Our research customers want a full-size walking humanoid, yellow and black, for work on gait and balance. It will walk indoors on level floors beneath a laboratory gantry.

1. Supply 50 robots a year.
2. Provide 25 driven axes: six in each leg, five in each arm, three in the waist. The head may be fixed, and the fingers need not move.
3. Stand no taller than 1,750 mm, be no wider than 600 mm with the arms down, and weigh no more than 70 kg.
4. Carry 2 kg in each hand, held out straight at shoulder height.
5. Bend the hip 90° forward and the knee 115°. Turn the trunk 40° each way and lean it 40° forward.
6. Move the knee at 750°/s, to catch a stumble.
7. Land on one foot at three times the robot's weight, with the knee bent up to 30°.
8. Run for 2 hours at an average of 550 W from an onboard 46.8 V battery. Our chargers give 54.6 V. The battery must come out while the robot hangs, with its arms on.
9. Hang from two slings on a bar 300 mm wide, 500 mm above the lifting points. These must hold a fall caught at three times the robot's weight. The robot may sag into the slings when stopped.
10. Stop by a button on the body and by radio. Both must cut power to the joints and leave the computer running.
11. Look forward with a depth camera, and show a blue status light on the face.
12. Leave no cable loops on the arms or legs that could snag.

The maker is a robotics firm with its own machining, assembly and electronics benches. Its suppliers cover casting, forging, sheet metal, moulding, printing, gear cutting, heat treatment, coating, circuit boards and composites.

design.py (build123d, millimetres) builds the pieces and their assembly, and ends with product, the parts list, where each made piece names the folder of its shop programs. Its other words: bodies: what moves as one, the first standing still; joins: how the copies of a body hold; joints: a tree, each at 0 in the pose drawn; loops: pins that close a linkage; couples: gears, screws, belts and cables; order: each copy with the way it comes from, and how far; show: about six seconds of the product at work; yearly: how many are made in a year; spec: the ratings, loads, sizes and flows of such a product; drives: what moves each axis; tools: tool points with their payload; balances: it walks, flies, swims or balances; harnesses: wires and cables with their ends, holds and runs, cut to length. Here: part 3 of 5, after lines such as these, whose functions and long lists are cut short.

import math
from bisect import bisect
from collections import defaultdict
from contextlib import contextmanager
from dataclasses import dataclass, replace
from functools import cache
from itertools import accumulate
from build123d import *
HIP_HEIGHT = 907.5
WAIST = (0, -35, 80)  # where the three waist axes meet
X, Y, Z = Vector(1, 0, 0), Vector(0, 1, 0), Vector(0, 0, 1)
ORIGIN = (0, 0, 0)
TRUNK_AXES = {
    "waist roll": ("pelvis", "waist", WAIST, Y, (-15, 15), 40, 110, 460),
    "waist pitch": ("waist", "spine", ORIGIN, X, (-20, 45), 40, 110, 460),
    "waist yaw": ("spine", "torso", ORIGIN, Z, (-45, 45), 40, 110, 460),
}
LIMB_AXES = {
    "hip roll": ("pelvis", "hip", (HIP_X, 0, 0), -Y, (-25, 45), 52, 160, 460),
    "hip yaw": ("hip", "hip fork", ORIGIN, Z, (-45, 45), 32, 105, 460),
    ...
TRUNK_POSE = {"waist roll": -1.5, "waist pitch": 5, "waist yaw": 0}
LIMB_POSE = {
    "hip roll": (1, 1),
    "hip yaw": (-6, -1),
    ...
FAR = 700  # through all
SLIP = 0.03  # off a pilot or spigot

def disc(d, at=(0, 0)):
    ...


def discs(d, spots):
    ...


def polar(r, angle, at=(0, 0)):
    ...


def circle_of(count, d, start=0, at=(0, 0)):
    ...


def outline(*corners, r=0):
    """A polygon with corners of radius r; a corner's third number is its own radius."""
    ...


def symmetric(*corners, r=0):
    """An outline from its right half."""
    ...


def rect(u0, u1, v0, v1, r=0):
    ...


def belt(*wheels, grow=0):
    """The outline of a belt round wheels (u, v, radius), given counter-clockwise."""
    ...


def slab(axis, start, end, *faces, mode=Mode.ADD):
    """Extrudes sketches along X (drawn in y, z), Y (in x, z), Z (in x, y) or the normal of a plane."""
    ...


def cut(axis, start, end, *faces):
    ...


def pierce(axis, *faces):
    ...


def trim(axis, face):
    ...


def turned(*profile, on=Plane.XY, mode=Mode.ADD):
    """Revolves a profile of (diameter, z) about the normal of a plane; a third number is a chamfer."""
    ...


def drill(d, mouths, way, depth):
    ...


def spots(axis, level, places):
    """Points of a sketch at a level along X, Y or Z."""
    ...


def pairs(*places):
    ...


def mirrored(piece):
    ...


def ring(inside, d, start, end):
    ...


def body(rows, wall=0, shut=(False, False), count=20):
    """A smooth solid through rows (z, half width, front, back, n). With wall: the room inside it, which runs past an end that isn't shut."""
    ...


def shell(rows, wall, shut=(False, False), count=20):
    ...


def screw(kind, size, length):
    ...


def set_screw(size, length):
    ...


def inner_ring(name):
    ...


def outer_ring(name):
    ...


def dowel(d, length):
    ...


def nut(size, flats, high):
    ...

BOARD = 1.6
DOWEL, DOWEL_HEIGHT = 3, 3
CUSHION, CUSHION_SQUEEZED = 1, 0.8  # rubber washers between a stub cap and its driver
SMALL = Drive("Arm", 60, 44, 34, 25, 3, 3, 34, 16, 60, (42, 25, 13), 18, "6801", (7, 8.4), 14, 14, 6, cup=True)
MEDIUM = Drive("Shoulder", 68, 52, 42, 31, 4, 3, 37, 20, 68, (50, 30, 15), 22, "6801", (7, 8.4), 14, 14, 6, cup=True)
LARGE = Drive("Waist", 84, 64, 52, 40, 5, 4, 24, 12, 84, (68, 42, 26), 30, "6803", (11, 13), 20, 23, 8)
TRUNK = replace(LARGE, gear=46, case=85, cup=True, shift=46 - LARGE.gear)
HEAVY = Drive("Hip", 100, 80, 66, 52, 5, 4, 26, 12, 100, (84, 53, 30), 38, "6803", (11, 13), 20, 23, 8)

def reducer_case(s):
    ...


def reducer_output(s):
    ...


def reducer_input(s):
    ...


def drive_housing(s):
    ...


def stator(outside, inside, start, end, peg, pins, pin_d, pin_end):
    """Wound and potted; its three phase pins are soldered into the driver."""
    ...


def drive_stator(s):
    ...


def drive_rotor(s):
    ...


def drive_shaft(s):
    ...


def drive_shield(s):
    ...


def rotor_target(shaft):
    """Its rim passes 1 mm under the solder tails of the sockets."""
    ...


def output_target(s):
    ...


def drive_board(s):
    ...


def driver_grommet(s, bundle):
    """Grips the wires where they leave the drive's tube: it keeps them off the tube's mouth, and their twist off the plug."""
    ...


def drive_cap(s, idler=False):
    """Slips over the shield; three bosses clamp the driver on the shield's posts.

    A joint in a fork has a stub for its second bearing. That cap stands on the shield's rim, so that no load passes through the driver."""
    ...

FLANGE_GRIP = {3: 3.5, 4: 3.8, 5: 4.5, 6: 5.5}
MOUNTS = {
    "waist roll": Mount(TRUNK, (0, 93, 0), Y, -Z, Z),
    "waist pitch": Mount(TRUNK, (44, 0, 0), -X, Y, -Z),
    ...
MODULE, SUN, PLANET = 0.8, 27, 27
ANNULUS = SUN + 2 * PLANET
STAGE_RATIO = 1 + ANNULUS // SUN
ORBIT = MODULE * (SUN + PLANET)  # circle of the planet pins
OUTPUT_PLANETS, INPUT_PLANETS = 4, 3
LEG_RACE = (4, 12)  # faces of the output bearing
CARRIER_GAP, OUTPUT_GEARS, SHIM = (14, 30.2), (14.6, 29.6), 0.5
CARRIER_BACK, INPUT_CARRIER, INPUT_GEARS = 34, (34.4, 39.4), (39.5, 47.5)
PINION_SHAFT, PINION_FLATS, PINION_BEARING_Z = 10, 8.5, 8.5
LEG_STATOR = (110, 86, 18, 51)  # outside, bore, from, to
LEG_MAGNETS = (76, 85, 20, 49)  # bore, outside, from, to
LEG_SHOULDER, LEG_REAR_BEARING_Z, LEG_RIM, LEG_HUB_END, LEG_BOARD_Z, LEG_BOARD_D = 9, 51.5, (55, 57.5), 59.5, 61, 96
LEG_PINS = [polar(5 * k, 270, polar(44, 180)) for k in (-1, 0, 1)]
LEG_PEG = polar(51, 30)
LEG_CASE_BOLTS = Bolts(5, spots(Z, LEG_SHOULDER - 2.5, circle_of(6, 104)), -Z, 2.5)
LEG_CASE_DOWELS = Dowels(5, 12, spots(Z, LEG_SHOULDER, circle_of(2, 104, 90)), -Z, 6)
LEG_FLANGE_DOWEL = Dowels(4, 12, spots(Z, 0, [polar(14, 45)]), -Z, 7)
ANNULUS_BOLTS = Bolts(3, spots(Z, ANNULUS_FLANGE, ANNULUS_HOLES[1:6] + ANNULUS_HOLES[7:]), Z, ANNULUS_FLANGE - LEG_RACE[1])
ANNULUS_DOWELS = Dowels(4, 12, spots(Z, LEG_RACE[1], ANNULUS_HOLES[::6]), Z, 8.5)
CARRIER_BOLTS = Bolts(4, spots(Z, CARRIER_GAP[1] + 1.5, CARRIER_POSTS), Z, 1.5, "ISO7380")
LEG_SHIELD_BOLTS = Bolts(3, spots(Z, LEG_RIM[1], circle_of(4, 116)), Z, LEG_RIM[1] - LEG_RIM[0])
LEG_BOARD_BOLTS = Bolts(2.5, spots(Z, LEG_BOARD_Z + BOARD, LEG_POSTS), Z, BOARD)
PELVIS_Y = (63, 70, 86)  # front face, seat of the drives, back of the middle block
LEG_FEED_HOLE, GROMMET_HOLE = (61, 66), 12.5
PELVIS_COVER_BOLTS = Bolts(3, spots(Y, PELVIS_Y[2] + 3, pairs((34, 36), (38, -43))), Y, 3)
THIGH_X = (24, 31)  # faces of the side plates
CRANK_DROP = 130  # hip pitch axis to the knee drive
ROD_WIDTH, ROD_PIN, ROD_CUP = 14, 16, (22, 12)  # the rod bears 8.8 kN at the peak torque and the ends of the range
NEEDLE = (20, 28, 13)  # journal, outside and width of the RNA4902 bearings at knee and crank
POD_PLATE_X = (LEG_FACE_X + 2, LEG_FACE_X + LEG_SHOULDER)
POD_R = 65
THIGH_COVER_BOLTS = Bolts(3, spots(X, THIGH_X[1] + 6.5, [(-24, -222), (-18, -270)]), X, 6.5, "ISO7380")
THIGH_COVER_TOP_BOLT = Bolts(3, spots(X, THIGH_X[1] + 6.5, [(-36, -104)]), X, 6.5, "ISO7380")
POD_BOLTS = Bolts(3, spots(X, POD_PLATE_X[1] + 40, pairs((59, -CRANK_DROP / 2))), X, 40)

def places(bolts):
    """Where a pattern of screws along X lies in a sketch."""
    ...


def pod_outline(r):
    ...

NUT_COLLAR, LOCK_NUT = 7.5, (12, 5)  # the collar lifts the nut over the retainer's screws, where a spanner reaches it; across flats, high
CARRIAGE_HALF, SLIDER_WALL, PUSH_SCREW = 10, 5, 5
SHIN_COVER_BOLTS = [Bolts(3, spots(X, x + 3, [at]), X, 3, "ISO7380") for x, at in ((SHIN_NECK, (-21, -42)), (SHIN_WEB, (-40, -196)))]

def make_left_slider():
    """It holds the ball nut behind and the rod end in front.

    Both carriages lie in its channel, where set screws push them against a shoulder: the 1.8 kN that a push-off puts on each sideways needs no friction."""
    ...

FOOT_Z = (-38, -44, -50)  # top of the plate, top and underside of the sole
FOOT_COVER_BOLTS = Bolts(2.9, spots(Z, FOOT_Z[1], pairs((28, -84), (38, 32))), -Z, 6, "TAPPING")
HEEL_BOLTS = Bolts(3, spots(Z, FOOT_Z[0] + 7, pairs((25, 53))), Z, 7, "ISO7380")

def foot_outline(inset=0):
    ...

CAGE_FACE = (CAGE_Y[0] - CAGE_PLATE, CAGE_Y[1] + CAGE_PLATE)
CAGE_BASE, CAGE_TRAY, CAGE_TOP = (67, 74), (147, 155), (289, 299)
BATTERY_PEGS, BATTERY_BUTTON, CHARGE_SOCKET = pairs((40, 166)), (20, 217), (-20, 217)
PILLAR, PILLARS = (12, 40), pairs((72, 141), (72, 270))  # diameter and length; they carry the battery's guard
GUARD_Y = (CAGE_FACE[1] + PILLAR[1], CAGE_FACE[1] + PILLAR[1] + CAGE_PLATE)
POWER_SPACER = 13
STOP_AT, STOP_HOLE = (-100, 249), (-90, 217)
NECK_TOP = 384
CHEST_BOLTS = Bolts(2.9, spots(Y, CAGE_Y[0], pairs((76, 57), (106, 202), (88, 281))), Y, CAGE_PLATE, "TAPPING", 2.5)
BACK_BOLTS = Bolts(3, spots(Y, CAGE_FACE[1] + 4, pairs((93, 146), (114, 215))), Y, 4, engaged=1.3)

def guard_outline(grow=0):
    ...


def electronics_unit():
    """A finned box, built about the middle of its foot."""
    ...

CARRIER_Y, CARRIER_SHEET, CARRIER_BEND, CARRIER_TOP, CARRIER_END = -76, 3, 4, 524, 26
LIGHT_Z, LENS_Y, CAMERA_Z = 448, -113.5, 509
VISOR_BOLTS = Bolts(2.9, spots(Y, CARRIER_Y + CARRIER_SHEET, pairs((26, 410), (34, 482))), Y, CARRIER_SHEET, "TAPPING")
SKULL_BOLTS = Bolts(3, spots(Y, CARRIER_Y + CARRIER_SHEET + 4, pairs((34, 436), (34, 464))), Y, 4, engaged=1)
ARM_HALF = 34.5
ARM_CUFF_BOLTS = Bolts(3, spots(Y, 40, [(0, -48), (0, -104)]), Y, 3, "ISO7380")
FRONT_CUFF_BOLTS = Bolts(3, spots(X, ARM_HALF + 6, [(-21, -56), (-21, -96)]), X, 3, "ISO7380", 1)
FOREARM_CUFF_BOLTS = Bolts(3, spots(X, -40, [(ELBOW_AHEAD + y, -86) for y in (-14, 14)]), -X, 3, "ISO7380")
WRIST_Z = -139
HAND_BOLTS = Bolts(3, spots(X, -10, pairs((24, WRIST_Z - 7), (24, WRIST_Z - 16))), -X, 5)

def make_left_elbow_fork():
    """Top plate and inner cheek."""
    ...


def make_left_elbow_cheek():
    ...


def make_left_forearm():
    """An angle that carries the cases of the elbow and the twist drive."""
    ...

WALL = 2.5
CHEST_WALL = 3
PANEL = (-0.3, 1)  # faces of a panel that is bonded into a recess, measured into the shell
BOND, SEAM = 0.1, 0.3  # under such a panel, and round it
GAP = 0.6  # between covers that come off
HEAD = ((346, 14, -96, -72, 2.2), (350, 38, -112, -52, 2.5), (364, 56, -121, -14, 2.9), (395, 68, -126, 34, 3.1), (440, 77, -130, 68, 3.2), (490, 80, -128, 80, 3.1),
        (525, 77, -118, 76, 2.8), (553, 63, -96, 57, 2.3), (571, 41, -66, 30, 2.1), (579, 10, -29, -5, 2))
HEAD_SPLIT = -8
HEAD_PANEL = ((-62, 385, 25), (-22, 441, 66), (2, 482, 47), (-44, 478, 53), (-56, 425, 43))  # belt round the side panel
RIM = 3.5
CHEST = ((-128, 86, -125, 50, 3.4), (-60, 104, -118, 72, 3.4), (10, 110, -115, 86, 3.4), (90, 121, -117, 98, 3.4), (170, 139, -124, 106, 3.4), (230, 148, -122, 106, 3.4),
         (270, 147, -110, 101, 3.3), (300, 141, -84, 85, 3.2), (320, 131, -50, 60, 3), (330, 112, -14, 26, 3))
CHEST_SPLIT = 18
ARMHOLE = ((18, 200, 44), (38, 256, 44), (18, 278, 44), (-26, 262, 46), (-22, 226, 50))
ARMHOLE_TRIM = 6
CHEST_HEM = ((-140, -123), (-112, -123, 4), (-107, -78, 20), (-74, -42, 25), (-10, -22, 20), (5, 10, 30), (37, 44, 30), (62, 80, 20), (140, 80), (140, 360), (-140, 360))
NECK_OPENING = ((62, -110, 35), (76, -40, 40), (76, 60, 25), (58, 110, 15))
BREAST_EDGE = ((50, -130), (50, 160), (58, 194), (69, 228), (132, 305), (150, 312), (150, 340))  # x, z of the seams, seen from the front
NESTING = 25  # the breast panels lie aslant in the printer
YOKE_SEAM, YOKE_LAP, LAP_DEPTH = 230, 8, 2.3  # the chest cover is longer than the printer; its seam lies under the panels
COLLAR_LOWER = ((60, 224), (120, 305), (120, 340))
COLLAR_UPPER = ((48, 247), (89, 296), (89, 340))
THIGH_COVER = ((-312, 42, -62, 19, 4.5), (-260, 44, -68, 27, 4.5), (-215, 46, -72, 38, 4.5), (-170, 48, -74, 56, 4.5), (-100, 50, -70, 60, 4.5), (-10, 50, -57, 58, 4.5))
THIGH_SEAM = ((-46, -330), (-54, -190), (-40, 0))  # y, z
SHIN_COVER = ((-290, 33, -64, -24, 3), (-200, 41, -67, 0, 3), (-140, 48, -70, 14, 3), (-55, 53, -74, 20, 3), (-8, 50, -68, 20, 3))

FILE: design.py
ARM_CUFF = ((-116, 45, -46, 48, 5.5), (-75, 46, -47, 49, 5.5), (-38, 45, -46, 48, 5.5))
CUFF_SPLIT = 20
FOREARM_CUFF = ((-138, 42, -25, 56, 4), (-112, 42, -25, 56, 4), (-80, 44, -26, 63, 4), (-45, 44, -27, 65, 4), (-8, 42, -26, 56, 3.5))
PALM = ((-240, 12, -44, 44, 3.5), (-220, 17, -48, 47, 3.2), (-185, 21, -50, 47, 3), (-155, 21, -42, 42, 3), (WRIST_Z, 18, -35, 35, 3))
FINGERS = ((-33, 84, -3), (-11, 88, -1), (11, 86, 0), (33, 82, 1))  # y at the knuckle, length, spread
THUMB = ((-5, -31, -180, 13), (-14, -52, -230, 11), (-20, -54, -274, 9))  # x, y, z, radius
GRIP_PAD = 1  # the pads stand this proud of palm, fingers and thumb


def head_body(depth=0):
    return body(HEAD, depth, (True, True), 24)


def chest_body(depth=0):
    return body(CHEST, depth, (False, True), 28)


def recess(region, form):
    """Sinks the seat of a panel into a shell."""
    add(region - form(PANEL[1] + BOND), mode=Mode.SUBTRACT)


def panel(region, form):
    add((region & form(PANEL[0])) - form(PANEL[1]))


def side_region(start, face, sides=(1,)):
    with BuildPart() as part:
        for side in sides:
            slab(X, side * start, side * 200, face)
    return part.part


def bosses(heads, d, start, way, form, depth=2):
    """Columns from a level along Y, on the axes of screws, out into a cover's wall."""
    add([Solid.make_cylinder(d / 2, 200, Plane((head.X, start, head.Z), z_dir=way)) & form(depth) for head in heads])


def head_half(side_view):
    add(head_body() - head_body(WALL))
    trim(X, side_view)
    cut(Z, 300, NECK_TOP + 5, rect(-26, 26, -46, 40, 10))


def make_visor():
    """Its two cheeks reach back, and carry rims and side panels in their recesses."""
    cheek = belt(*HEAD_PANEL)
    seats = side_region(30, belt(*HEAD_PANEL, grow=SEAM), (1, -1))
    with BuildPart() as part:
        head_half(rect(-FAR, HEAD_SPLIT, 0, FAR) + cheek)
        recess(seats, head_body)
        cut(Y, -FAR, CARRIER_Y, rect(-35, 35, CAMERA_Z - 14, CAMERA_Z + 14, 12))
        cut(Y, -FAR, CARRIER_Y, disc(26, (0, LIGHT_Z)))
        bosses(VISOR_BOLTS.heads, 8, CARRIER_Y, -Y, head_body)
    return part.part


def make_light_lens():
    with BuildPart() as part:
        turned((0, 15), (22, 15), (22, 0), (25.8, 0), (25.8, 17, 1), (0, 17))
    return part.part


def make_rear_head_shell():
    with BuildPart() as part:
        head_half(rect(HEAD_SPLIT + GAP, FAR, 0, FAR) - belt(*HEAD_PANEL, grow=SEAM))
        bosses(SKULL_BOLTS.heads, 10, CARRIER_Y + CARRIER_SHEET, Y, head_body)
        SKULL_BOLTS.clear(sunk=200)
    return part.part


def side_panel(start, face, form):
    region = side_region(start, face)
    with BuildPart() as part:
        panel(region, form)
    return part.part


def make_left_head_rim():
    return side_panel(30, belt(*HEAD_PANEL) - belt(*HEAD_PANEL, grow=-RIM), head_body)


def make_left_head_panel():
    return side_panel(30, belt(*HEAD_PANEL, grow=-RIM - SEAM), head_body)


@cache
def vest():
    """The whole torso cover, before it is parted into front and back."""
    with BuildPart() as part:
        add(chest_body() - chest_body(CHEST_WALL))
        trim(X, outline(*CHEST_HEM))
        cut(Z, 262, FAR, symmetric(*NECK_OPENING))
        for side in (1, -1):
            cut(X, side * 100, side * FAR, belt(*ARMHOLE, grow=-ARMHOLE_TRIM))
    return part.part


def beside(edge, by):
    return [(x + by, z) for x, z in edge]


def breast_region(grow=0):
    with BuildPart() as part:
        slab(Y, -200, CHEST_SPLIT + grow, outline(*beside(BREAST_EDGE, -grow), (200, 340), (200, -130)))
        cut(X, 60, FAR, outline((grow - 70, -140), (FAR, -140), (FAR, 200), (grow - 42, 200)))
    return part.part


def collar_region(grow=0):
    with BuildPart() as part:
        slab(Y, -200, CHEST_SPLIT + grow, symmetric(*[(x + grow, z - grow) for x, z in COLLAR_LOWER], *[(x - grow, z + 2 * grow) for x, z in reversed(COLLAR_UPPER)]))
    return part.part


def armhole_seats():
    return side_region(100, belt(*ARMHOLE, grow=SEAM), (1, -1))


@cache
def chest_cover():
    """Recesses locate the breast panels, the collar and the armhole trims."""
    breast = breast_region(SEAM)
    blank, seats = vest(), armhole_seats() + breast + mirrored(breast) + collar_region(SEAM)
    with BuildPart() as part:
        add(blank)
        trim(X, rect(-FAR, CHEST_SPLIT, -FAR, FAR))
        recess(seats, chest_body)
        bosses(CHEST_BOLTS.heads + spots(Y, 0, pairs((22, 71))), 10, CAGE_FACE[0], -Y, chest_body)  # the middle two take a push on the chest
        CHEST_BOLTS.tap()
    return part.part


def make_chest_shell():
    """The yoke is bonded onto its lip."""
    cover = chest_cover()
    with BuildPart() as lip:
        slab(Y, -200, 0, rect(-100, 100, YOKE_SEAM - YOKE_LAP, YOKE_SEAM + YOKE_LAP))
        add(chest_body(LAP_DEPTH + BOND), mode=Mode.INTERSECT)
        add(chest_body(CHEST_WALL + 1), mode=Mode.SUBTRACT)
    with BuildPart() as part:
        add(cover)
        trim(X, rect(-FAR, FAR, -FAR, YOKE_SEAM))
        add(lip.part)
    return part.part


def make_chest_yoke():
    cover = chest_cover()
    with BuildPart() as rebate:
        slab(Y, -200, 0, rect(-100 - SEAM, 100 + SEAM, YOKE_SEAM - YOKE_LAP, YOKE_SEAM + YOKE_LAP + SEAM))
        add(chest_body(LAP_DEPTH), mode=Mode.INTERSECT)
    with BuildPart() as part:
        add(cover)
        trim(X, rect(-FAR, FAR, YOKE_SEAM + BOND, FAR))
        add(rebate.part, mode=Mode.SUBTRACT)
    return part.part


def make_left_breast_panel():
    region = breast_region()
    with BuildPart() as upright:
        panel(region, chest_body)
        trim(X, outline(*CHEST_HEM))
        cut(X, 100, FAR, belt(*ARMHOLE, grow=SEAM))
    with BuildPart() as part:
        add(upright.part.rotate(Axis.Y, NESTING))
    return part.part


def make_collar():
    region = collar_region()
    with BuildPart() as part:
        panel(region, chest_body)
    return part.part


def armhole_trim(start, end):
    """Parted with the covers, so that each comes off with the arms in place."""
    return side_panel(100, (belt(*ARMHOLE) - belt(*ARMHOLE, grow=-ARMHOLE_TRIM)) & rect(start, end, 0, FAR), chest_body)


def make_left_front_armhole_trim():
    return armhole_trim(-FAR, CHEST_SPLIT)


def make_left_rear_armhole_trim():
    return armhole_trim(CHEST_SPLIT + GAP, FAR)


def make_back_cover():
    """With a hump over the battery's guard, vents behind the fans, and holes for the stop button, the battery's button and the charging plug."""
    blank, seats, inside = vest(), armhole_seats(), GUARD_Y[1] + GAP
    with BuildPart() as hump:
        slab(Y, 80, inside + WALL, guard_outline(GAP + WALL))
        fillet(hump.faces().sort_by(Axis.Y)[-1].edges(), WALL)
        add(chest_body(CHEST_WALL / 2), mode=Mode.SUBTRACT)
    with BuildPart() as part:
        add(blank)
        trim(X, rect(CHEST_SPLIT + GAP, FAR, -FAR, FAR))
        recess(seats, chest_body)
        add(hump.part)
        cut(Y, 70, inside, guard_outline(GAP))
        cut(Y, 70, FAR, disc(31, STOP_AT), *discs(22, (BATTERY_BUTTON, CHARGE_SOCKET)), *discs(11, PILLARS), *[rect(-42, 42, z, z + 4, 1.9) for z in range(88, 121, 8)])
        bosses(BACK_BOLTS.heads, 11, CAGE_FACE[1], Y, chest_body)
        BACK_BOLTS.clear(sunk=60)
    return part.part


def make_pelvis_cover():
    """Over the pelvis board, between the three drives."""
    back = WAIST[1] + MOUNTS["waist roll"].face[1] + TRUNK.length + 3
    feet = [(p.X, p.Z) for p in PELVIS_COVER_BOLTS.heads]
    with BuildPart() as part:
        slab(Y, back, back + WALL, rect(-48, 48, -52, 50, 10))
        slab(Y, PELVIS_Y[2], back, *discs(10, feet), rect(-40, 40, -49.5, -47))
        PELVIS_COVER_BOLTS.clear(sunk=FAR)
    return part.part


def thigh_cover_blank():
    add(shell(THIGH_COVER, WALL))
    cut(X, POD_PLATE_X[0] - 3, FAR, pod_outline(POD_R + 1))


def make_left_thigh_front():
    """The knee rod runs in its lipped slot; its tongue passes through the hip fork. Its tabs lie under the screws of the rear cover."""
    tabs = [(1, THIGH_COVER_BOLTS), (-1, THIGH_COVER_BOLTS), (-1, THIGH_COVER_TOP_BOLT)]
    with BuildPart() as ribs:
        for side, bolts in tabs:
            slab(X, side * THIGH_X[1], side * (THIGH_X[1] + 3.5), *[rect(-90, y + 6, z - 8, z + 8, 4) - disc(3.4, (y, z)) for y, z in places(bolts)])
        slab(Y, -90, -53, symmetric((24, -60), (24, -190), (20.5, -272)))
        add(body(THIGH_COVER, WALL / 2), mode=Mode.INTERSECT)
    with BuildPart() as part:
        thigh_cover_blank()
        trim(X, outline(*THIGH_SEAM, (-FAR, 0), (-FAR, -330)))
        add(ribs.part)
        trim(Y, symmetric((21, -66, 3), (21, -190, 100), (16, -306), (60, -310), (60, -58), (23, -58), (23, -20, 2)))
    return part.part


def make_left_thigh_rear():
    patterns = [THIGH_COVER_BOLTS, THIGH_COVER_BOLTS.mirrored(), THIGH_COVER_TOP_BOLT.mirrored()]
    with BuildPart() as feet:
        for bolts in patterns:
            slab(X, bolts.out.X * (THIGH_X[1] + 3.5), bolts.out.X * 60, *discs(11, places(bolts)))
        add(body(THIGH_COVER, WALL / 2), mode=Mode.INTERSECT)
    with BuildPart() as part:
        thigh_cover_blank()
        trim(X, outline(*beside(THIGH_SEAM, GAP), (FAR, 0), (FAR, -330)))
        trim(X, outline((-60, -310), (80, -276), (80, -42), (20, -36, 40), (-60, -60)))
        add(feet.part)
        for bolts in patterns:
            bolts.clear(sunk=20)
    return part.part


POD_X = (84, 101, 115)  # edge of the base, edge and face of the lid


def make_left_pod_base():
    """Its front half stops short of the lid, to vent the motors."""
    with BuildPart() as part:
        slab(X, POD_PLATE_X[1], POD_X[1] - GAP, pod_outline(POD_R) - pod_outline(POD_R - WALL))
        cut(X, POD_X[0], FAR, rect(-FAR, 0, -FAR, FAR), rect(0, FAR, -85, -45))
        slab(X, POD_PLATE_X[1], POD_X[0], *discs(9, places(POD_BOLTS)))
        slab(X, POD_X[0], POD_X[1] - 3, rect(POD_R - 2, POD_R + 4, -CRANK_DROP - 6, 18 - CRANK_DROP, 1.5))
        POD_BOLTS.clear()
    return part.part


def make_pod_lid():
    base, edge, face = POD_X
    with BuildPart() as room:
        slab(X, edge, face - WALL, pod_outline(POD_R - WALL))
        fillet(room.faces().sort_by(Axis.X)[-1].edges(), 11)
        pierce(X, *discs(9, places(POD_BOLTS)))
    with BuildPart() as part:
        slab(X, edge, face, pod_outline(POD_R))
        fillet(part.faces().sort_by(Axis.X)[-1].edges(), 11 + WALL)
        add(room.part, mode=Mode.SUBTRACT)
        slab(X, base, edge, *discs(9, places(POD_BOLTS)))
        POD_BOLTS.clear(sunk=30)
    return part.part


def make_shin_cover():
    with BuildPart() as ribs:
        for x, y, z in (bolts.heads[0] for bolts in SHIN_COVER_BOLTS):
            for side in (1, -1):
                slab(X, side * (x - 3), side * x, rect(-90, y + 6, z - 7, z + 7, 4) - disc(3.4, (y, z)))
        add(body(SHIN_COVER, WALL / 2), mode=Mode.INTERSECT)
    with BuildPart() as part:
        add(shell(SHIN_COVER, WALL))
        trim(X, outline((-90, -284), (-51, -284, 5), (-50, -200, 60), (-32, -158, 30), (-28, -38, 4), (-52, -18), (-90, -18)))
        add(ribs.part)
    return part.part


def arm_cuff_half(start, end):
    add(shell(ARM_CUFF, WALL, count=6))
    trim(X, outline((-60, -104), (-36, -104), (-28, -113), (60, -113), (60, -46), (20, -40, 40), (-60, -42)))
    trim(X, rect(start, end, -FAR, 0))


def make_rear_arm_cuff():
    with BuildPart() as part:
        arm_cuff_half(CUFF_SPLIT + GAP, FAR)
        slab(Y, 37, 47.5, *discs(11, [(p.X, p.Z) for p in ARM_CUFF_BOLTS.heads]))
        ARM_CUFF_BOLTS.clear(sunk=10)
    return part.part


def make_left_front_arm_cuff():
    with BuildPart() as part:
        arm_cuff_half(-FAR, CUFF_SPLIT)
        slab(X, ARM_HALF + 3, 44, rect(-27, -13, -102, -50, 4))
        FRONT_CUFF_BOLTS.clear(sunk=10)
    return part.part


def make_left_forearm_cuff():
    with BuildPart() as part:
        add(shell(FOREARM_CUFF, WALL, count=10))
        trim(X, outline((-60, -134), (90, -134), (90, -12), (42, -12, 10), (14, -36, 20), (-60, -52)))
        pierce(Y, outline((-33, -140), (60, -140), (60, -109), (-15, -109, 12)))  # leaves a tongue beside the wrist
        slab(X, -42, -37, *discs(11, places(FOREARM_CUFF_BOLTS)))
        FOREARM_CUFF_BOLTS.clear(sunk=10)
    return part.part


def digit(*knuckles):
    """A finger through (x, y, z, radius), with a rounded tip."""
    x, y, z, r = knuckles[-1]
    rows = [*knuckles, (x, y, z - 0.5 * r, 0.85 * r), (x, y, z - 0.85 * r, 0.45 * r)]
    loft([Pos(x, y, z) * rect(-r, r, -r, r, 0.7 * r) for x, y, z, r in rows], ruled=True)

def grip_pad(start, end, side):
    """On one side of a digit, between two of its knuckles."""
    rows = []
    for f, swell in ((0.1, 0.6), (0.25, 1), (0.8, 1), (0.95, 0.6)):
        *at, r = (a + f * (b - a) for a, b in zip(start, end))
        rows.append(Pos(Vector(*at) + side * (0.3 * r + GRIP_PAD)) * disc(1.4 * r * swell))
    loft(rows, ruled=True)


def make_left_hand():
    knuckle = PALM[0][0]
    with BuildPart() as ribs:
        slab(X, -30, 0, *[rect(-26, 32, z, z + 6, 2.9) for z in range(knuckle + 5, knuckle + 30, 9)])
        add(Pos(-GRIP_PAD, 0, 0) * body(PALM, count=8), mode=Mode.INTERSECT)
    with BuildPart() as part:
        add(body(PALM, count=8))
        add(ribs.part)
        for y, length, spread in FINGERS:
            slope = math.tan(math.radians(spread))
            knuckles = [(-curl, y + slope * f * length, knuckle - f * length, r) for f, curl, r in ((0.02, 0, 8), (0.05, 0, 10.2), (0.45, 2, 10), (0.7, 7, 9.4), (0.92, 13, 8.5))]
            digit((0, 0.95 * y, knuckle + 8, 8), *knuckles)
            grip_pad(*knuckles[1:3], -X)
        digit(*THUMB)
        grip_pad(*THUMB[1:], X)
        cut(Z, WRIST_Z - 22, WRIST_Z, rect(-5, 5.3, 18.7, 29.3), rect(-5, 5.3, -29.3, -18.7))
        cut(Z, -215, WRIST_Z, rect(-12, 12, -16, 16, 8))
        HAND_BOLTS.clear(sunk=20)
    return part.part


def make_foot_cover():
    top, ridge = FOOT_Z[0], FOOT_Z[0] + 19

    def roof(inset):
        return [Pos(0, 0, top) * foot_outline(1 + 2.5 * inset), Pos(0, 0, ridge - inset) * rect(inset - 45, 45 - inset, -82, 30, 12)]

    with BuildPart() as room:
        loft(roof(2))
        slab(Z, top, ridge, *discs(8, [(p.X, p.Y) for p in FOOT_COVER_BOLTS.heads]), mode=Mode.SUBTRACT)
    with BuildPart() as part:
        loft(roof(0))
        add(room.part, mode=Mode.SUBTRACT)
        pierce(Z, rect(-39, 39, -66, 36, 24))
        slab(Z, top, top + HEEL_BOLTS.grip, *discs(8, [(p.X, p.Y) for p in HEEL_BOLTS.heads]))
        FOOT_COVER_BOLTS.tap()
        HEEL_BOLTS.clear(sunk=3)
    return part.part


# ---------------------------------------------------------------- Sizes of the drives, right-hand pieces and standard parts
def make_right_slider():
    return mirrored(make_left_slider())


def make_right_elbow_fork():
    return mirrored(make_left_elbow_fork())


def make_right_elbow_cheek():
    return mirrored(make_left_elbow_cheek())


def make_right_forearm():
    return mirrored(make_left_forearm())


def make_right_pod_base():
    return mirrored(make_left_pod_base())


def make_right_head_panel():
    return mirrored(make_left_head_panel())


def make_right_breast_panel():
    return mirrored(make_left_breast_panel())


def make_right_thigh_front():
    return mirrored(make_left_thigh_front())


def make_right_front_arm_cuff():
    return mirrored(make_left_front_arm_cuff())


def make_right_forearm_cuff():
    return mirrored(make_left_forearm_cuff())


def make_right_hand():
    return mirrored(make_left_hand())


def make_right_thigh_rear():
    return mirrored(make_left_thigh_rear())


def make_right_head_rim():
    return mirrored(make_left_head_rim())


def make_right_front_armhole_trim():
    return mirrored(make_left_front_armhole_trim())


def make_right_rear_armhole_trim():
    return mirrored(make_left_rear_armhole_trim())


def make_arm_drive_housing():
    return drive_housing(SMALL)


def make_arm_drive_shaft():
    return drive_shaft(SMALL)


def make_arm_drive_shield():
    return drive_shield(SMALL)


def make_arm_drive_cap():
    return drive_cap(SMALL)


def make_arm_drive_stub_cap():
    return drive_cap(SMALL, idler=True)


def make_arm_driver():
    return drive_board(SMALL)


def make_arm_drive_stator():
    return drive_stator(SMALL)


def make_arm_drive_rotor():
    return drive_rotor(SMALL)


def make_reducer_60_100_case():
    return reducer_case(SMALL)


def make_reducer_60_100_output():
    return reducer_output(SMALL)


def make_reducer_60_100_input():
    return reducer_input(SMALL)


def make_shoulder_drive_housing():
    return drive_housing(MEDIUM)


def make_shoulder_drive_shaft():
    return drive_shaft(MEDIUM)


def make_shoulder_drive_shield():
    return drive_shield(MEDIUM)


def make_shoulder_drive_cap():
    return drive_cap(MEDIUM)


def make_shoulder_drive_stub_cap():
    return drive_cap(MEDIUM, idler=True)


def make_shoulder_driver():
    return drive_board(MEDIUM)


def make_shoulder_drive_stator():
    return drive_stator(MEDIUM)


def make_shoulder_drive_rotor():
    return drive_rotor(MEDIUM)


def make_reducer_68_100_case():
    return reducer_case(MEDIUM)


def make_reducer_68_100_output():
    return reducer_output(MEDIUM)


def make_reducer_68_100_input():
    return reducer_input(MEDIUM)


def make_waist_drive_housing():
    return drive_housing(LARGE)


def make_waist_drive_shaft():
    return drive_shaft(LARGE)


def make_waist_drive_shield():
    return drive_shield(LARGE)


def make_waist_drive_cap():
    return drive_cap(LARGE)


def make_waist_driver():
    return drive_board(LARGE)


def make_waist_drive_stator():
    return drive_stator(LARGE)


def make_waist_drive_rotor():
    return drive_rotor(LARGE)


def make_reducer_84_30_case():
    return reducer_case(LARGE)


def make_reducer_84_30_output():
    return reducer_output(LARGE)


def make_reducer_84_30_input():
    return reducer_input(LARGE)


def make_reducer_85_50_case():
    return reducer_case(TRUNK)


def make_reducer_85_50_output():
    return reducer_output(TRUNK)


def make_reducer_85_50_input():
    return reducer_input(TRUNK)


def make_hip_drive_housing():
    return drive_housing(HEAVY)


def make_hip_drive_shaft():
    return drive_shaft(HEAVY)


def make_hip_drive_shield():
    return drive_shield(HEAVY)


def make_hip_drive_cap():
    return drive_cap(HEAVY)


def make_hip_driver():
    return drive_board(HEAVY)


def make_hip_drive_stator():
    return drive_stator(HEAVY)


def make_hip_drive_rotor():
    return drive_rotor(HEAVY)


def make_reducer_100_30_case():
    return reducer_case(HEAVY)


def make_reducer_100_30_output():
    return reducer_output(HEAVY)


def make_reducer_100_30_input():
    return reducer_input(HEAVY)


def make_rotor_encoder_ring_12():
    return rotor_target(12)


def make_output_encoder_ring_12():
    return output_target(SMALL)


def make_rotor_encoder_ring_17():
    return rotor_target(17)


def make_output_encoder_ring_17():
    return output_target(LARGE)


def make_leg_stator():
    return stator(*LEG_STATOR, LEG_PEG, LEG_PINS, 2.2, LEG_BOARD_Z + 3)


def make_leg_rotor():
    return ring(*LEG_MAGNETS)


def make_leg_rotor_encoder_ring():
    return ring(15 + SLIP, 26, LEG_HUB_END - 1.5, LEG_HUB_END)


def make_leg_output_encoder_ring():
    return ring(DOWEL + SLIP, 7, LEG_HUB_END - 1.5, LEG_HUB_END)


def make_bearing_6800_inner_ring():
    return inner_ring("6800")


def make_bearing_6800_outer_ring():
    return outer_ring("6800")


def make_bearing_6801_inner_ring():
    return inner_ring("6801")


def make_bearing_6801_outer_ring():
    return outer_ring("6801")


def make_bearing_6802_inner_ring():
    return inner_ring("6802")


def make_bearing_6802_outer_ring():
    return outer_ring("6802")


def make_bearing_6803_inner_ring():
    return inner_ring("6803")


def make_bearing_6803_outer_ring():
    return outer_ring("6803")


def make_bearing_6804_inner_ring():
    return inner_ring("6804")


def make_bearing_6804_outer_ring():
    return outer_ring("6804")


def make_bearing_ra6008_inner_ring():
    return inner_ring("RA6008")


def make_bearing_ra6008_outer_ring():
    return outer_ring("RA6008")


def make_bearing_30_6_inner_ring():
    return inner_ring("30-6")


def make_bearing_30_6_outer_ring():
    return outer_ring("30-6")


def make_needle_bush_8():
    return ring(8 + SLIP, 12, 0, 8)


def make_needle_bush_10():
    return ring(10 + SLIP, 14, 0, 10)


def make_needle_bush_10x15():
    return ring(10 + SLIP, 14, 0, 15)


def make_needle_bush_16():
    return ring(ROD_PIN + SLIP, ROD_CUP[0], 0, ROD_CUP[1])


def make_needle_bearing_20():
    return ring(NEEDLE[0] + SLIP, NEEDLE[1], 0, NEEDLE[2])


def make_dowel_4x12():
    return dowel(4, 12)


def make_dowel_4x28():
    return dowel(4, 28)


def make_dowel_5x12():
    return dowel(5, 12)


def make_dowel_8x16():
    return dowel(8, 16)


def make_encoder_rod():
    return dowel(DOWEL, 60)


def make_planet_pin():
    return dowel(10, 28)


def make_planet_shim():
    return ring(10.1, 16, 0, SHIM)


def make_carrier_shim():
    return ring(25, 35, 0, 0.3)


def make_rod_pin():
    return dowel(ROD_PIN, 36)


def make_crank_journal():
    return dowel(NEEDLE[0], 50)


def make_ankle_pin():
    return dowel(10, 20)


def make_thin_nut_m6():
    return nut(6, 10, 3)


def make_fine_nut_m6():
    """A bearing lock nut: its brass-tipped set screw bites on the thread."""
    flats, high = LOCK_NUT
    with BuildPart() as part:
        add(nut(6, flats, high))
        drill(3, [(0, 0, high / 2)], Y, flats)
    return part.part


def make_fine_nut_set_screw():
    return set_screw(3, 3)


def make_computer():
    return electronics_unit()


def make_control_unit():
    return electronics_unit()


def make_spacer_13():
    return ring(3.2, 6, 0, POWER_SPACER)


def make_spacer_30():
    return ring(3.2, 6, 0, 30)


def make_rubber_washer():
    return ring(2.7, 6, 0, CUSHION)


def make_cable_grommet():
    neck, plate = GROMMET_HOLE + 0.08, CAGE_BASE[1] - CAGE_BASE[0]
    with BuildPart() as part:
        turned((5.2, 1.5, 1), (16, 1.5, 0.5), (16, 0), (neck, 0), (neck, -plate), (neck + 1, -plate), (neck - 2, -plate - 2), (5.2, -plate - 2, 1))
    return part.part


def make_arm_wire_grommet():
    return driver_grommet(SMALL, 3)


def make_waist_wire_grommet():
    return driver_grommet(TRUNK, 4)


def make_leg_wire_grommet():
    return driver_grommet(HEAVY, 5)


def make_button_screw_m3x6():
    return screw("ISO7380", 3, 6)


def make_button_screw_m3x8():
    return screw("ISO7380", 3, 8)


def make_button_screw_m3x10():
    return screw("ISO7380", 3, 10)


def make_button_screw_m3x12():
    return screw("ISO7380", 3, 12)


def make_button_screw_m4x8():
    return screw("ISO7380", 4, 8)


def make_button_screw_m4x10():
    return screw("ISO7380", 4, 10)


def make_button_screw_m4x14():
    return screw("ISO7380", 4, 14)


def make_button_screw_m5x12():
    return screw("ISO7380", 5, 12)


def make_button_screw_m5x14():
    return screw("ISO7380", 5, 14)


def make_button_screw_m5x16():
    return screw("ISO7380", 5, 16)


def make_button_screw_m6x16():
    return screw("ISO7380", 6, 16)


def make_cap_screw_m2_5x6():
    return screw("ISO4762", 2.5, 6)


def make_cap_screw_m2_5x8():
    return screw("ISO4762", 2.5, 8)


def make_cap_screw_m2_5x20():
    return screw("ISO4762", 2.5, 20)


def make_cap_screw_m3x8():
    return screw("ISO4762", 3, 8)


def make_cap_screw_m3x10():
    return screw("ISO4762", 3, 10)


def make_cap_screw_m3x14():
    return screw("ISO4762", 3, 14)


def make_cap_screw_m3x18():
    return screw("ISO4762", 3, 18)


def make_cap_screw_m3x30():
    return screw("ISO4762", 3, 30)


def make_cap_screw_m3x35():
    return screw("ISO4762", 3, 35)


def make_cap_screw_m3x45():
    return screw("ISO4762", 3, 45)


def make_cap_screw_m4x10():
    return screw("ISO4762", 4, 10)


def make_cap_screw_m4x12():
    return screw("ISO4762", 4, 12)


def make_cap_screw_m4x14():
    return screw("ISO4762", 4, 14)


def make_cap_screw_m4x25():
    return screw("ISO4762", 4, 25)


def make_cap_screw_m4x30():
    return screw("ISO4762", 4, 30)


def make_cap_screw_m4x50():
    return screw("ISO4762", 4, 50)


def make_cap_screw_m5x10():
    return screw("ISO4762", 5, 10)


def make_cap_screw_m5x12():
    return screw("ISO4762", 5, 12)


def make_cap_screw_m6x12():
    return screw("ISO4762", 6, 12)


def make_cap_screw_m6x14():
    return screw("ISO4762", 6, 14)


def make_cap_screw_m6x22():
    return screw("ISO4762", 6, 22)


def make_set_screw_m3x5():
    return set_screw(3, PUSH_SCREW)


def make_tapping_screw_2_9x9_5():
    return screw("TAPPING", 2.9, 9.5)


def make_tapping_screw_2_9x13():
    return screw("TAPPING", 2.9, 13)


# ---------------------------------------------------------------- Links in the stride
@dataclass(frozen=True)
class Link:
    """A moving body. Places are given as on the left side; a right link mirrors them."""

    name: str
    frame: Location
    side: int = 1

    @property
    def hand(self):
        return "Left" if self.side > 0 else "Right"

    def point(self, p=ORIGIN):
        x, y, z = p
        return (self.frame * Pos(self.side * x, y, z)).position

    def way(self, v):
        return self.point(v) - self.point()

    def at(self, p=ORIGIN):
        """For a piece that is alike on its left and right."""
        x, y, z = p
        return self.frame * Pos(self.side * x, y, z)

    def turned(self, p=ORIGIN, about=Z):
        """For a piece that is turned round to serve on the right side."""
        return self.at(p) * Rot(*(about * (90 - 90 * self.side)))

    def seat(self, p, z=Z, x=None):
        """For a piece that is built about its own z."""
        x = Plane(ORIGIN, z_dir=z).x_dir if x is None else x
        return Plane(self.point(p), self.way(x), self.way(z)).location


SIDES = {"left": 1, "right": -1}
LINKS = {"pelvis": Link("pelvis", Pos(0, 0, HIP_HEIGHT))}
JOINTS, RATINGS, DRAWN = [], {}, {}


def numbers(v):
    return [round(c, 5) for c in v]


def joint(name, kind, on, moves, at, axis, **more):
    JOINTS.append({"name": name, "type": kind, "on": on, "moves": moves, "at": numbers(at), "axis": numbers(axis), **more})


def add_axis(name, parent, child, side, row, angle):
    _, _, (x, y, z), way, (low, high), rated, peak, speed = row
    axis = Vector(way.X, side * way.Y, side * way.Z)
    frame = LINKS[parent].frame * Pos(side * x, y, z) * Rot(*(axis * angle))
    LINKS[child] = Link(child, frame, side)
    RATINGS[name], DRAWN[name] = {"rated": rated, "peak": peak, "speed": speed}, angle
    joint(name, "hinge", parent, child, frame.position, (frame * Pos(axis)).position - frame.position, range=[low - angle, high - angle])


for axis_name, axis_row in TRUNK_AXES.items():
    add_axis(axis_name, axis_row[0], axis_row[1], 1, axis_row, TRUNK_POSE[axis_name])
for hand, sign in SIDES.items():
    for axis_name, axis_row in LIMB_AXES.items():
        carrier = axis_row[0] if axis_row[0] in LINKS else f"{hand} {axis_row[0]}"
        add_axis(f"{hand} {axis_name}", carrier, f"{hand} {axis_row[1]}", sign, axis_row, LIMB_POSE[axis_name][sign < 0])


# ---------------------------------------------------------------- Assembly, in its order
COPIES, BODIES = defaultdict(list), defaultdict(list)
JOINS, COUPLES, LOOPS, DRIVES, TOOLS = [], [], [], [], []
BENCH = [[]]  # the steps of the whole robot, and of each group that is being built aside
LATE_CAPS = {"waist pitch": "cap", "shoulder roll": "stub cap", "elbow": "stub cap"}  # fitted once the cable has come through the output
BUNDLES = {"waist": "Waist", "hip": "Leg"}  # whose wires pass a drive, if not an arm's
FITTED = {}  # what the wiring refers to: a copy and its frame


def place(piece, body, location, **joins):
    COPIES[piece].append(location)
    name = f"{piece}-{len(COPIES[piece])}"
    BODIES[body].append(name)
    for how, others in joins.items():
        JOINS.extend([name, other, how] for other in ([others] if isinstance(others, str) else others))
    return name


def step(names, way=None, travel=60):
    BENCH[-1].append({"put": names, **({"from": numbers(way), "travel": travel} if BENCH[-1] else {})})


def put(piece, link, way=Z, location=None, travel=100, **joins):
    name = place(piece, link.name, location or link.frame, **joins)
    step([name], link.way(way), travel)
    return name


@contextmanager
def group(name, link, way, travel=100):
    BENCH.append([])
    yield
    steps = BENCH.pop()
    BENCH[-1].append({"group": name, "steps": steps})
    step([f"@{name}"], link.way(way), travel)


def screw_name(bolts):
    kind = {"ISO4762": "Cap screw M", "ISO7380": "Button screw M", "TAPPING": "Tapping screw "}[bolts.kind]
    return f"{kind}{bolts.size:g}x{bolts.length:g}"


def fasten(link, *patterns):
    for bolts in patterns:
        names = [place(screw_name(bolts), link.name, link.seat(head, bolts.out)) for head in bolts.heads]
        step(names, link.way(bolts.out), bolts.length + 10)
    return names[-1]


def press_dowels(link, holder, *patterns):
    for dowels in patterns:
        seats = [link.seat(foot - dowels.out * dowels.depth, dowels.out) for foot in dowels.feet]
        step([place(f"Dowel {dowels.d}x{dowels.length}", link.name, seat, press=holder) for seat in seats], link.way(dowels.out))


def fit_bearing(size, link, other, location, way, housing):
    """Presses a bearing into its housing on link; its inner ring belongs to the other body."""
    outer = place(f"Bearing {size} outer ring", link.name, location, press=housing)
    inner = place(f"Bearing {size} inner ring", other, location)
    step([outer, inner], link.way(way))
    return inner


def fit_grommets(plate, link, way, face, hole):
    """They grip the feed of each leg at both ends of its loop past the waist."""
    step([place("Cable grommet", link.name, link.seat(spot, way), press=plate) for spot in spots(way, face, pairs(hole))], link.way(way), 20)


def hinge(name, on, link):
    joint(name, "hinge", on, link.name, link.point(), link.way(Z))


def links_of(hand, axis):
    parent, child = {**TRUNK_AXES, **LIMB_AXES}[axis][:2]
    return [LINKS.get(name) or LINKS[f"{hand} {name}"] for name in (parent, child)]


def drive_frames(hand, axis):
    """The frames of a drive's case and output, each on the link that carries it."""
    mount, (parent, child) = MOUNTS[axis], links_of(hand, axis)
    before = Link(parent.name, Location(child.frame.position, parent.frame.orientation), child.side)
    holder, driven = (child, before) if mount.on_child else (before, child)
    return Link(holder.name, holder.seat(mount.face, mount.inward, mount.socket)), Link(driven.name, driven.seat(mount.face, mount.inward, mount.dowel))


def fit_drive(hand, axis, travel=100):
    """Builds a hollow drive on the bench, and bolts its case to the link."""
    mount, name = MOUNTS[axis], f"{hand} {axis}".strip()
    s, (case, output) = mount.size, drive_frames(hand, axis)
    rotor, kind = Link(f"{name} rotor", case.frame), f"{s.name} drive"
    reducer, motor = f"Reducer {s.case}-{mount.ratio}", case.at((0, 0, s.shift))
    with group(f"{name} drive", case, Z, travel):
        housing = put(f"{kind} housing", case, Z, motor)
        front = fit_bearing(s.bearing, case, rotor.name, case.at((0, 0, s.motor - 5)), Z, housing)
        coils = put(f"{kind} stator", case, Z, motor, glue=housing)
        with group(f"{name} rotor", case, Z):
            shaft = put(f"{kind} shaft", rotor, Z, motor, press=front)
            magnets = put(f"{kind} rotor", rotor, Z, motor, glue=shaft)
        with group(f"{name} shield", case, Z):
            shield = put(f"{kind} shield", case, Z, motor)
            JOINS.append([shaft, fit_bearing(s.bearing, case, rotor.name, case.at((0, 0, s.rear + 0.5)), -Z, shield), "press"])
        fixed = place(f"{reducer} case", case.name, case.frame)
        flange = place(f"{reducer} output", output.name, output.frame)
        cam = place(f"{reducer} input", rotor.name, rotor.frame, glue=shaft)
        step([fixed, flange, cam], case.way(-Z), 100)
        fasten(case, s.unit_bolts)
        put(f"Rotor encoder ring {s.shaft}", rotor, Z, rotor.at((0, 0, s.rear + 5.5)), glue=shaft)
        put(f"Output encoder ring {s.shaft}", output, Z, output.at((0, 0, s.rear + 8)), glue=flange)
        last = driver = put(f"{s.name} driver", case, Z, case.at((0, 0, s.board)), solder=coils)
        if axis != "forearm twist":  # no wires go on from there
            last = put(f"{BUNDLES.get(axis.split()[0], 'Arm')} wire grommet", case, Z, case.at((0, 0, s.board)), 20, press=driver)
        FITTED[name], FITTED[f"{name} grommet"] = (driver, case), (last, case)
        if axis not in LATE_CAPS:
            shut_drive(hand, axis, last)
    fasten(case, s.case_bolts)
    hinge(rotor.name, case.name, rotor)
    along = round(Vector(next(j["axis"] for j in JOINTS if j["name"] == name)).dot(case.way(Z)))
    COUPLES.append({"follows": rotor.name, "drive": name, "ratio": mount.ratio * along * (1 if mount.on_child else -1), "between": [cam, flange], "unit": True})
    DRIVES.append({"joint": name, "by": [coils, magnets], **RATINGS[name]})


def shut_drive(hand, axis, after):
    s, case = MOUNTS[axis].size, drive_frames(hand, axis)[0]
    FITTED[f"{hand} {axis} open".strip()] = after, case
    if LATE_CAPS.get(axis) == "stub cap":
        step([place("Rubber washer", case.name, case.at((*post, s.board + BOARD))) for post in s.posts], case.way(Z), 30)
    cap = put(f"{s.name} drive {LATE_CAPS.get(axis, 'cap')}", case, Z, case.at((0, 0, s.shift)), 40)
    fasten(case, s.cap_bolts)
    return cap


def bolt_output(hand, axis):
    s = MOUNTS[axis].size
    return fasten(drive_frames(hand, axis)[1], s.flange_bolts(FLANGE_GRIP[s.flange_screw]))


def fit_planets(stage, count, carrier, carrier_joint, case, annulus):
    """The planets of one stage, standing as their carrier has turned them."""
    bush, (start, _) = {"Output": ("Needle bush 10x15", OUTPUT_GEARS), "Input": ("Needle bush 8", INPUT_GEARS)}[stage]
    for k in range(count):
        orbit = turn_of(carrier, case) + 360 * k / count
        planet = Link(f"{carrier_joint} planet {k + 1}", case.at((*polar(ORBIT / 2, orbit), 0)) * Rot(0, 0, orbit * (1 - ANNULUS / PLANET)))
        with group(planet.name, case, Z):
            wheel = put(f"{stage} planet gear", planet)
            put(bush, planet, Z, planet.at((0, 0, start)), press=wheel)
        joint(planet.name, "hinge", carrier.name, planet.name, planet.point((0, 0, start)), planet.way(Z))
        COUPLES.append({"follows": planet.name, "drive": carrier_joint, "ratio": -ANNULUS / PLANET * case_sense(carrier_joint, case), "between": [wheel, annulus], "planet": True})
    return wheel


def turn_of(link, case):
    return math.degrees(math.atan2(link.way(X).dot(case.way(Y)), link.way(X).dot(case.way(X))))


def fit_leg_drive(name, carrier_joint, case, output):
    """Builds a planetary drive on the bench, and bolts it to the pod plate."""
    turn, sense, pins = turn_of(output, case), case_sense(carrier_joint, case), circle_of(OUTPUT_PLANETS, ORBIT)
    middle = Link(f"{name} input carrier", case.frame * Rot(0, 0, STAGE_RATIO * turn))
    rotor = Link(f"{name} rotor", case.frame * Rot(0, 0, STAGE_RATIO**2 * turn))
    for link in (middle, rotor):
        hinge(link.name, case.name, link)
    with group(f"{name} drive", case, Z):
        housing, annulus = put("Leg housing", case), place("Ring gear", case.name, case.frame)
        press_dowels(case, housing, ANNULUS_DOWELS, LEG_CASE_DOWELS)
        step([place(f"Bearing RA6008 {side} ring", link.name, case.at((0, 0, LEG_RACE[0]))) for side, link in (("outer", case), ("inner", output))], case.way(Z))
        with group(f"{name} carrier", case, Z):
            carrier = put("Planet carrier", output)
            press_dowels(output, carrier, LEG_FLANGE_DOWEL)
            front = fit_bearing("6800", output, rotor.name, output.at((0, 0, PINION_BEARING_Z)), Z, carrier)
            rod = put("Encoder rod", output, Z, output.at((0, 0, LEG_HUB_END - 60)), press=carrier)
            step([place("Planet pin", output.name, output.at((*spot, CARRIER_BACK - 28)), press=carrier) for spot in pins], case.way(Z))
            step([place("Planet shim", output.name, output.at((*spot, CARRIER_GAP[0]))) for spot in pins], case.way(Z))
            output_wheel = fit_planets("Output", OUTPUT_PLANETS, output, carrier_joint, case, annulus)
            step([place("Planet shim", output.name, output.at((*spot, CARRIER_GAP[1] - SHIM))) for spot in pins], case.way(Z))
            put("Carrier plate", output)
            fasten(output, CARRIER_BOLTS)
        put("Clamp ring", output, -Z, press=carrier)
        step([annulus], case.way(Z))
        fasten(case, ANNULUS_BOLTS)
        put("Carrier shim", output, Z, output.at((0, 0, CARRIER_BACK)))
        with group(middle.name, case, Z):
            spider = put("Input carrier", middle)
            sun = put("Sun gear", middle, -Z, glue=spider)
            COUPLES.append({"follows": middle.name, "drive": carrier_joint, "ratio": STAGE_RATIO * sense, "between": [sun, output_wheel], "planet": True})
            input_wheel = fit_planets("Input", INPUT_PLANETS, middle, middle.name, case, annulus)
            step([place("Input planet pin", middle.name, middle.at((*spot, 0)), press=spider) for spot in circle_of(INPUT_PLANETS, ORBIT)], case.way(Z))
        coils = put("Leg stator", case, glue=housing)
        with group(f"{name} rotor", case, Z):
            hub = put("Rotor hub", rotor)
            pinion = put("Input pinion", rotor, -Z, glue=hub, press=front)
            magnets = put("Leg rotor", rotor, -Z, glue=hub)
        with group(f"{name} shield", case, Z):
            shield = put("Leg shield", case)
            JOINS.append([hub, fit_bearing("6802", case, rotor.name, case.at((0, 0, LEG_REAR_BEARING_Z)), -Z, shield), "press"])
        fasten(case, LEG_SHIELD_BOLTS)
        put("Leg rotor encoder ring", rotor, glue=hub)
        put("Leg output encoder ring", output, glue=rod)
        put("Gap pad", case, glue=shield)
        FITTED[name] = put("Leg driver", case, Z, case.at((0, 0, LEG_BOARD_Z)), solder=coils), case
        fasten(case, LEG_BOARD_BOLTS)
    fasten(case, LEG_CASE_BOLTS)
    COUPLES.append({"follows": rotor.name, "drive": middle.name, "ratio": STAGE_RATIO, "between": [pinion, input_wheel], "planet": True})
    # The knee's drive turns the crank; it is listed under the knee, which the rod moves one to one
    DRIVES.append({"joint": name, "by": [coils, magnets], **RATINGS[name]})


def case_sense(name, case):
    """1 if a joint turns the output about the case's z, -1 if against it."""
    entry = next(j for j in JOINTS if j["name"] == name)
    return round(Vector(entry["axis"]).dot(case.way(Z))) * (1 if entry["on"] == case.name else -1)
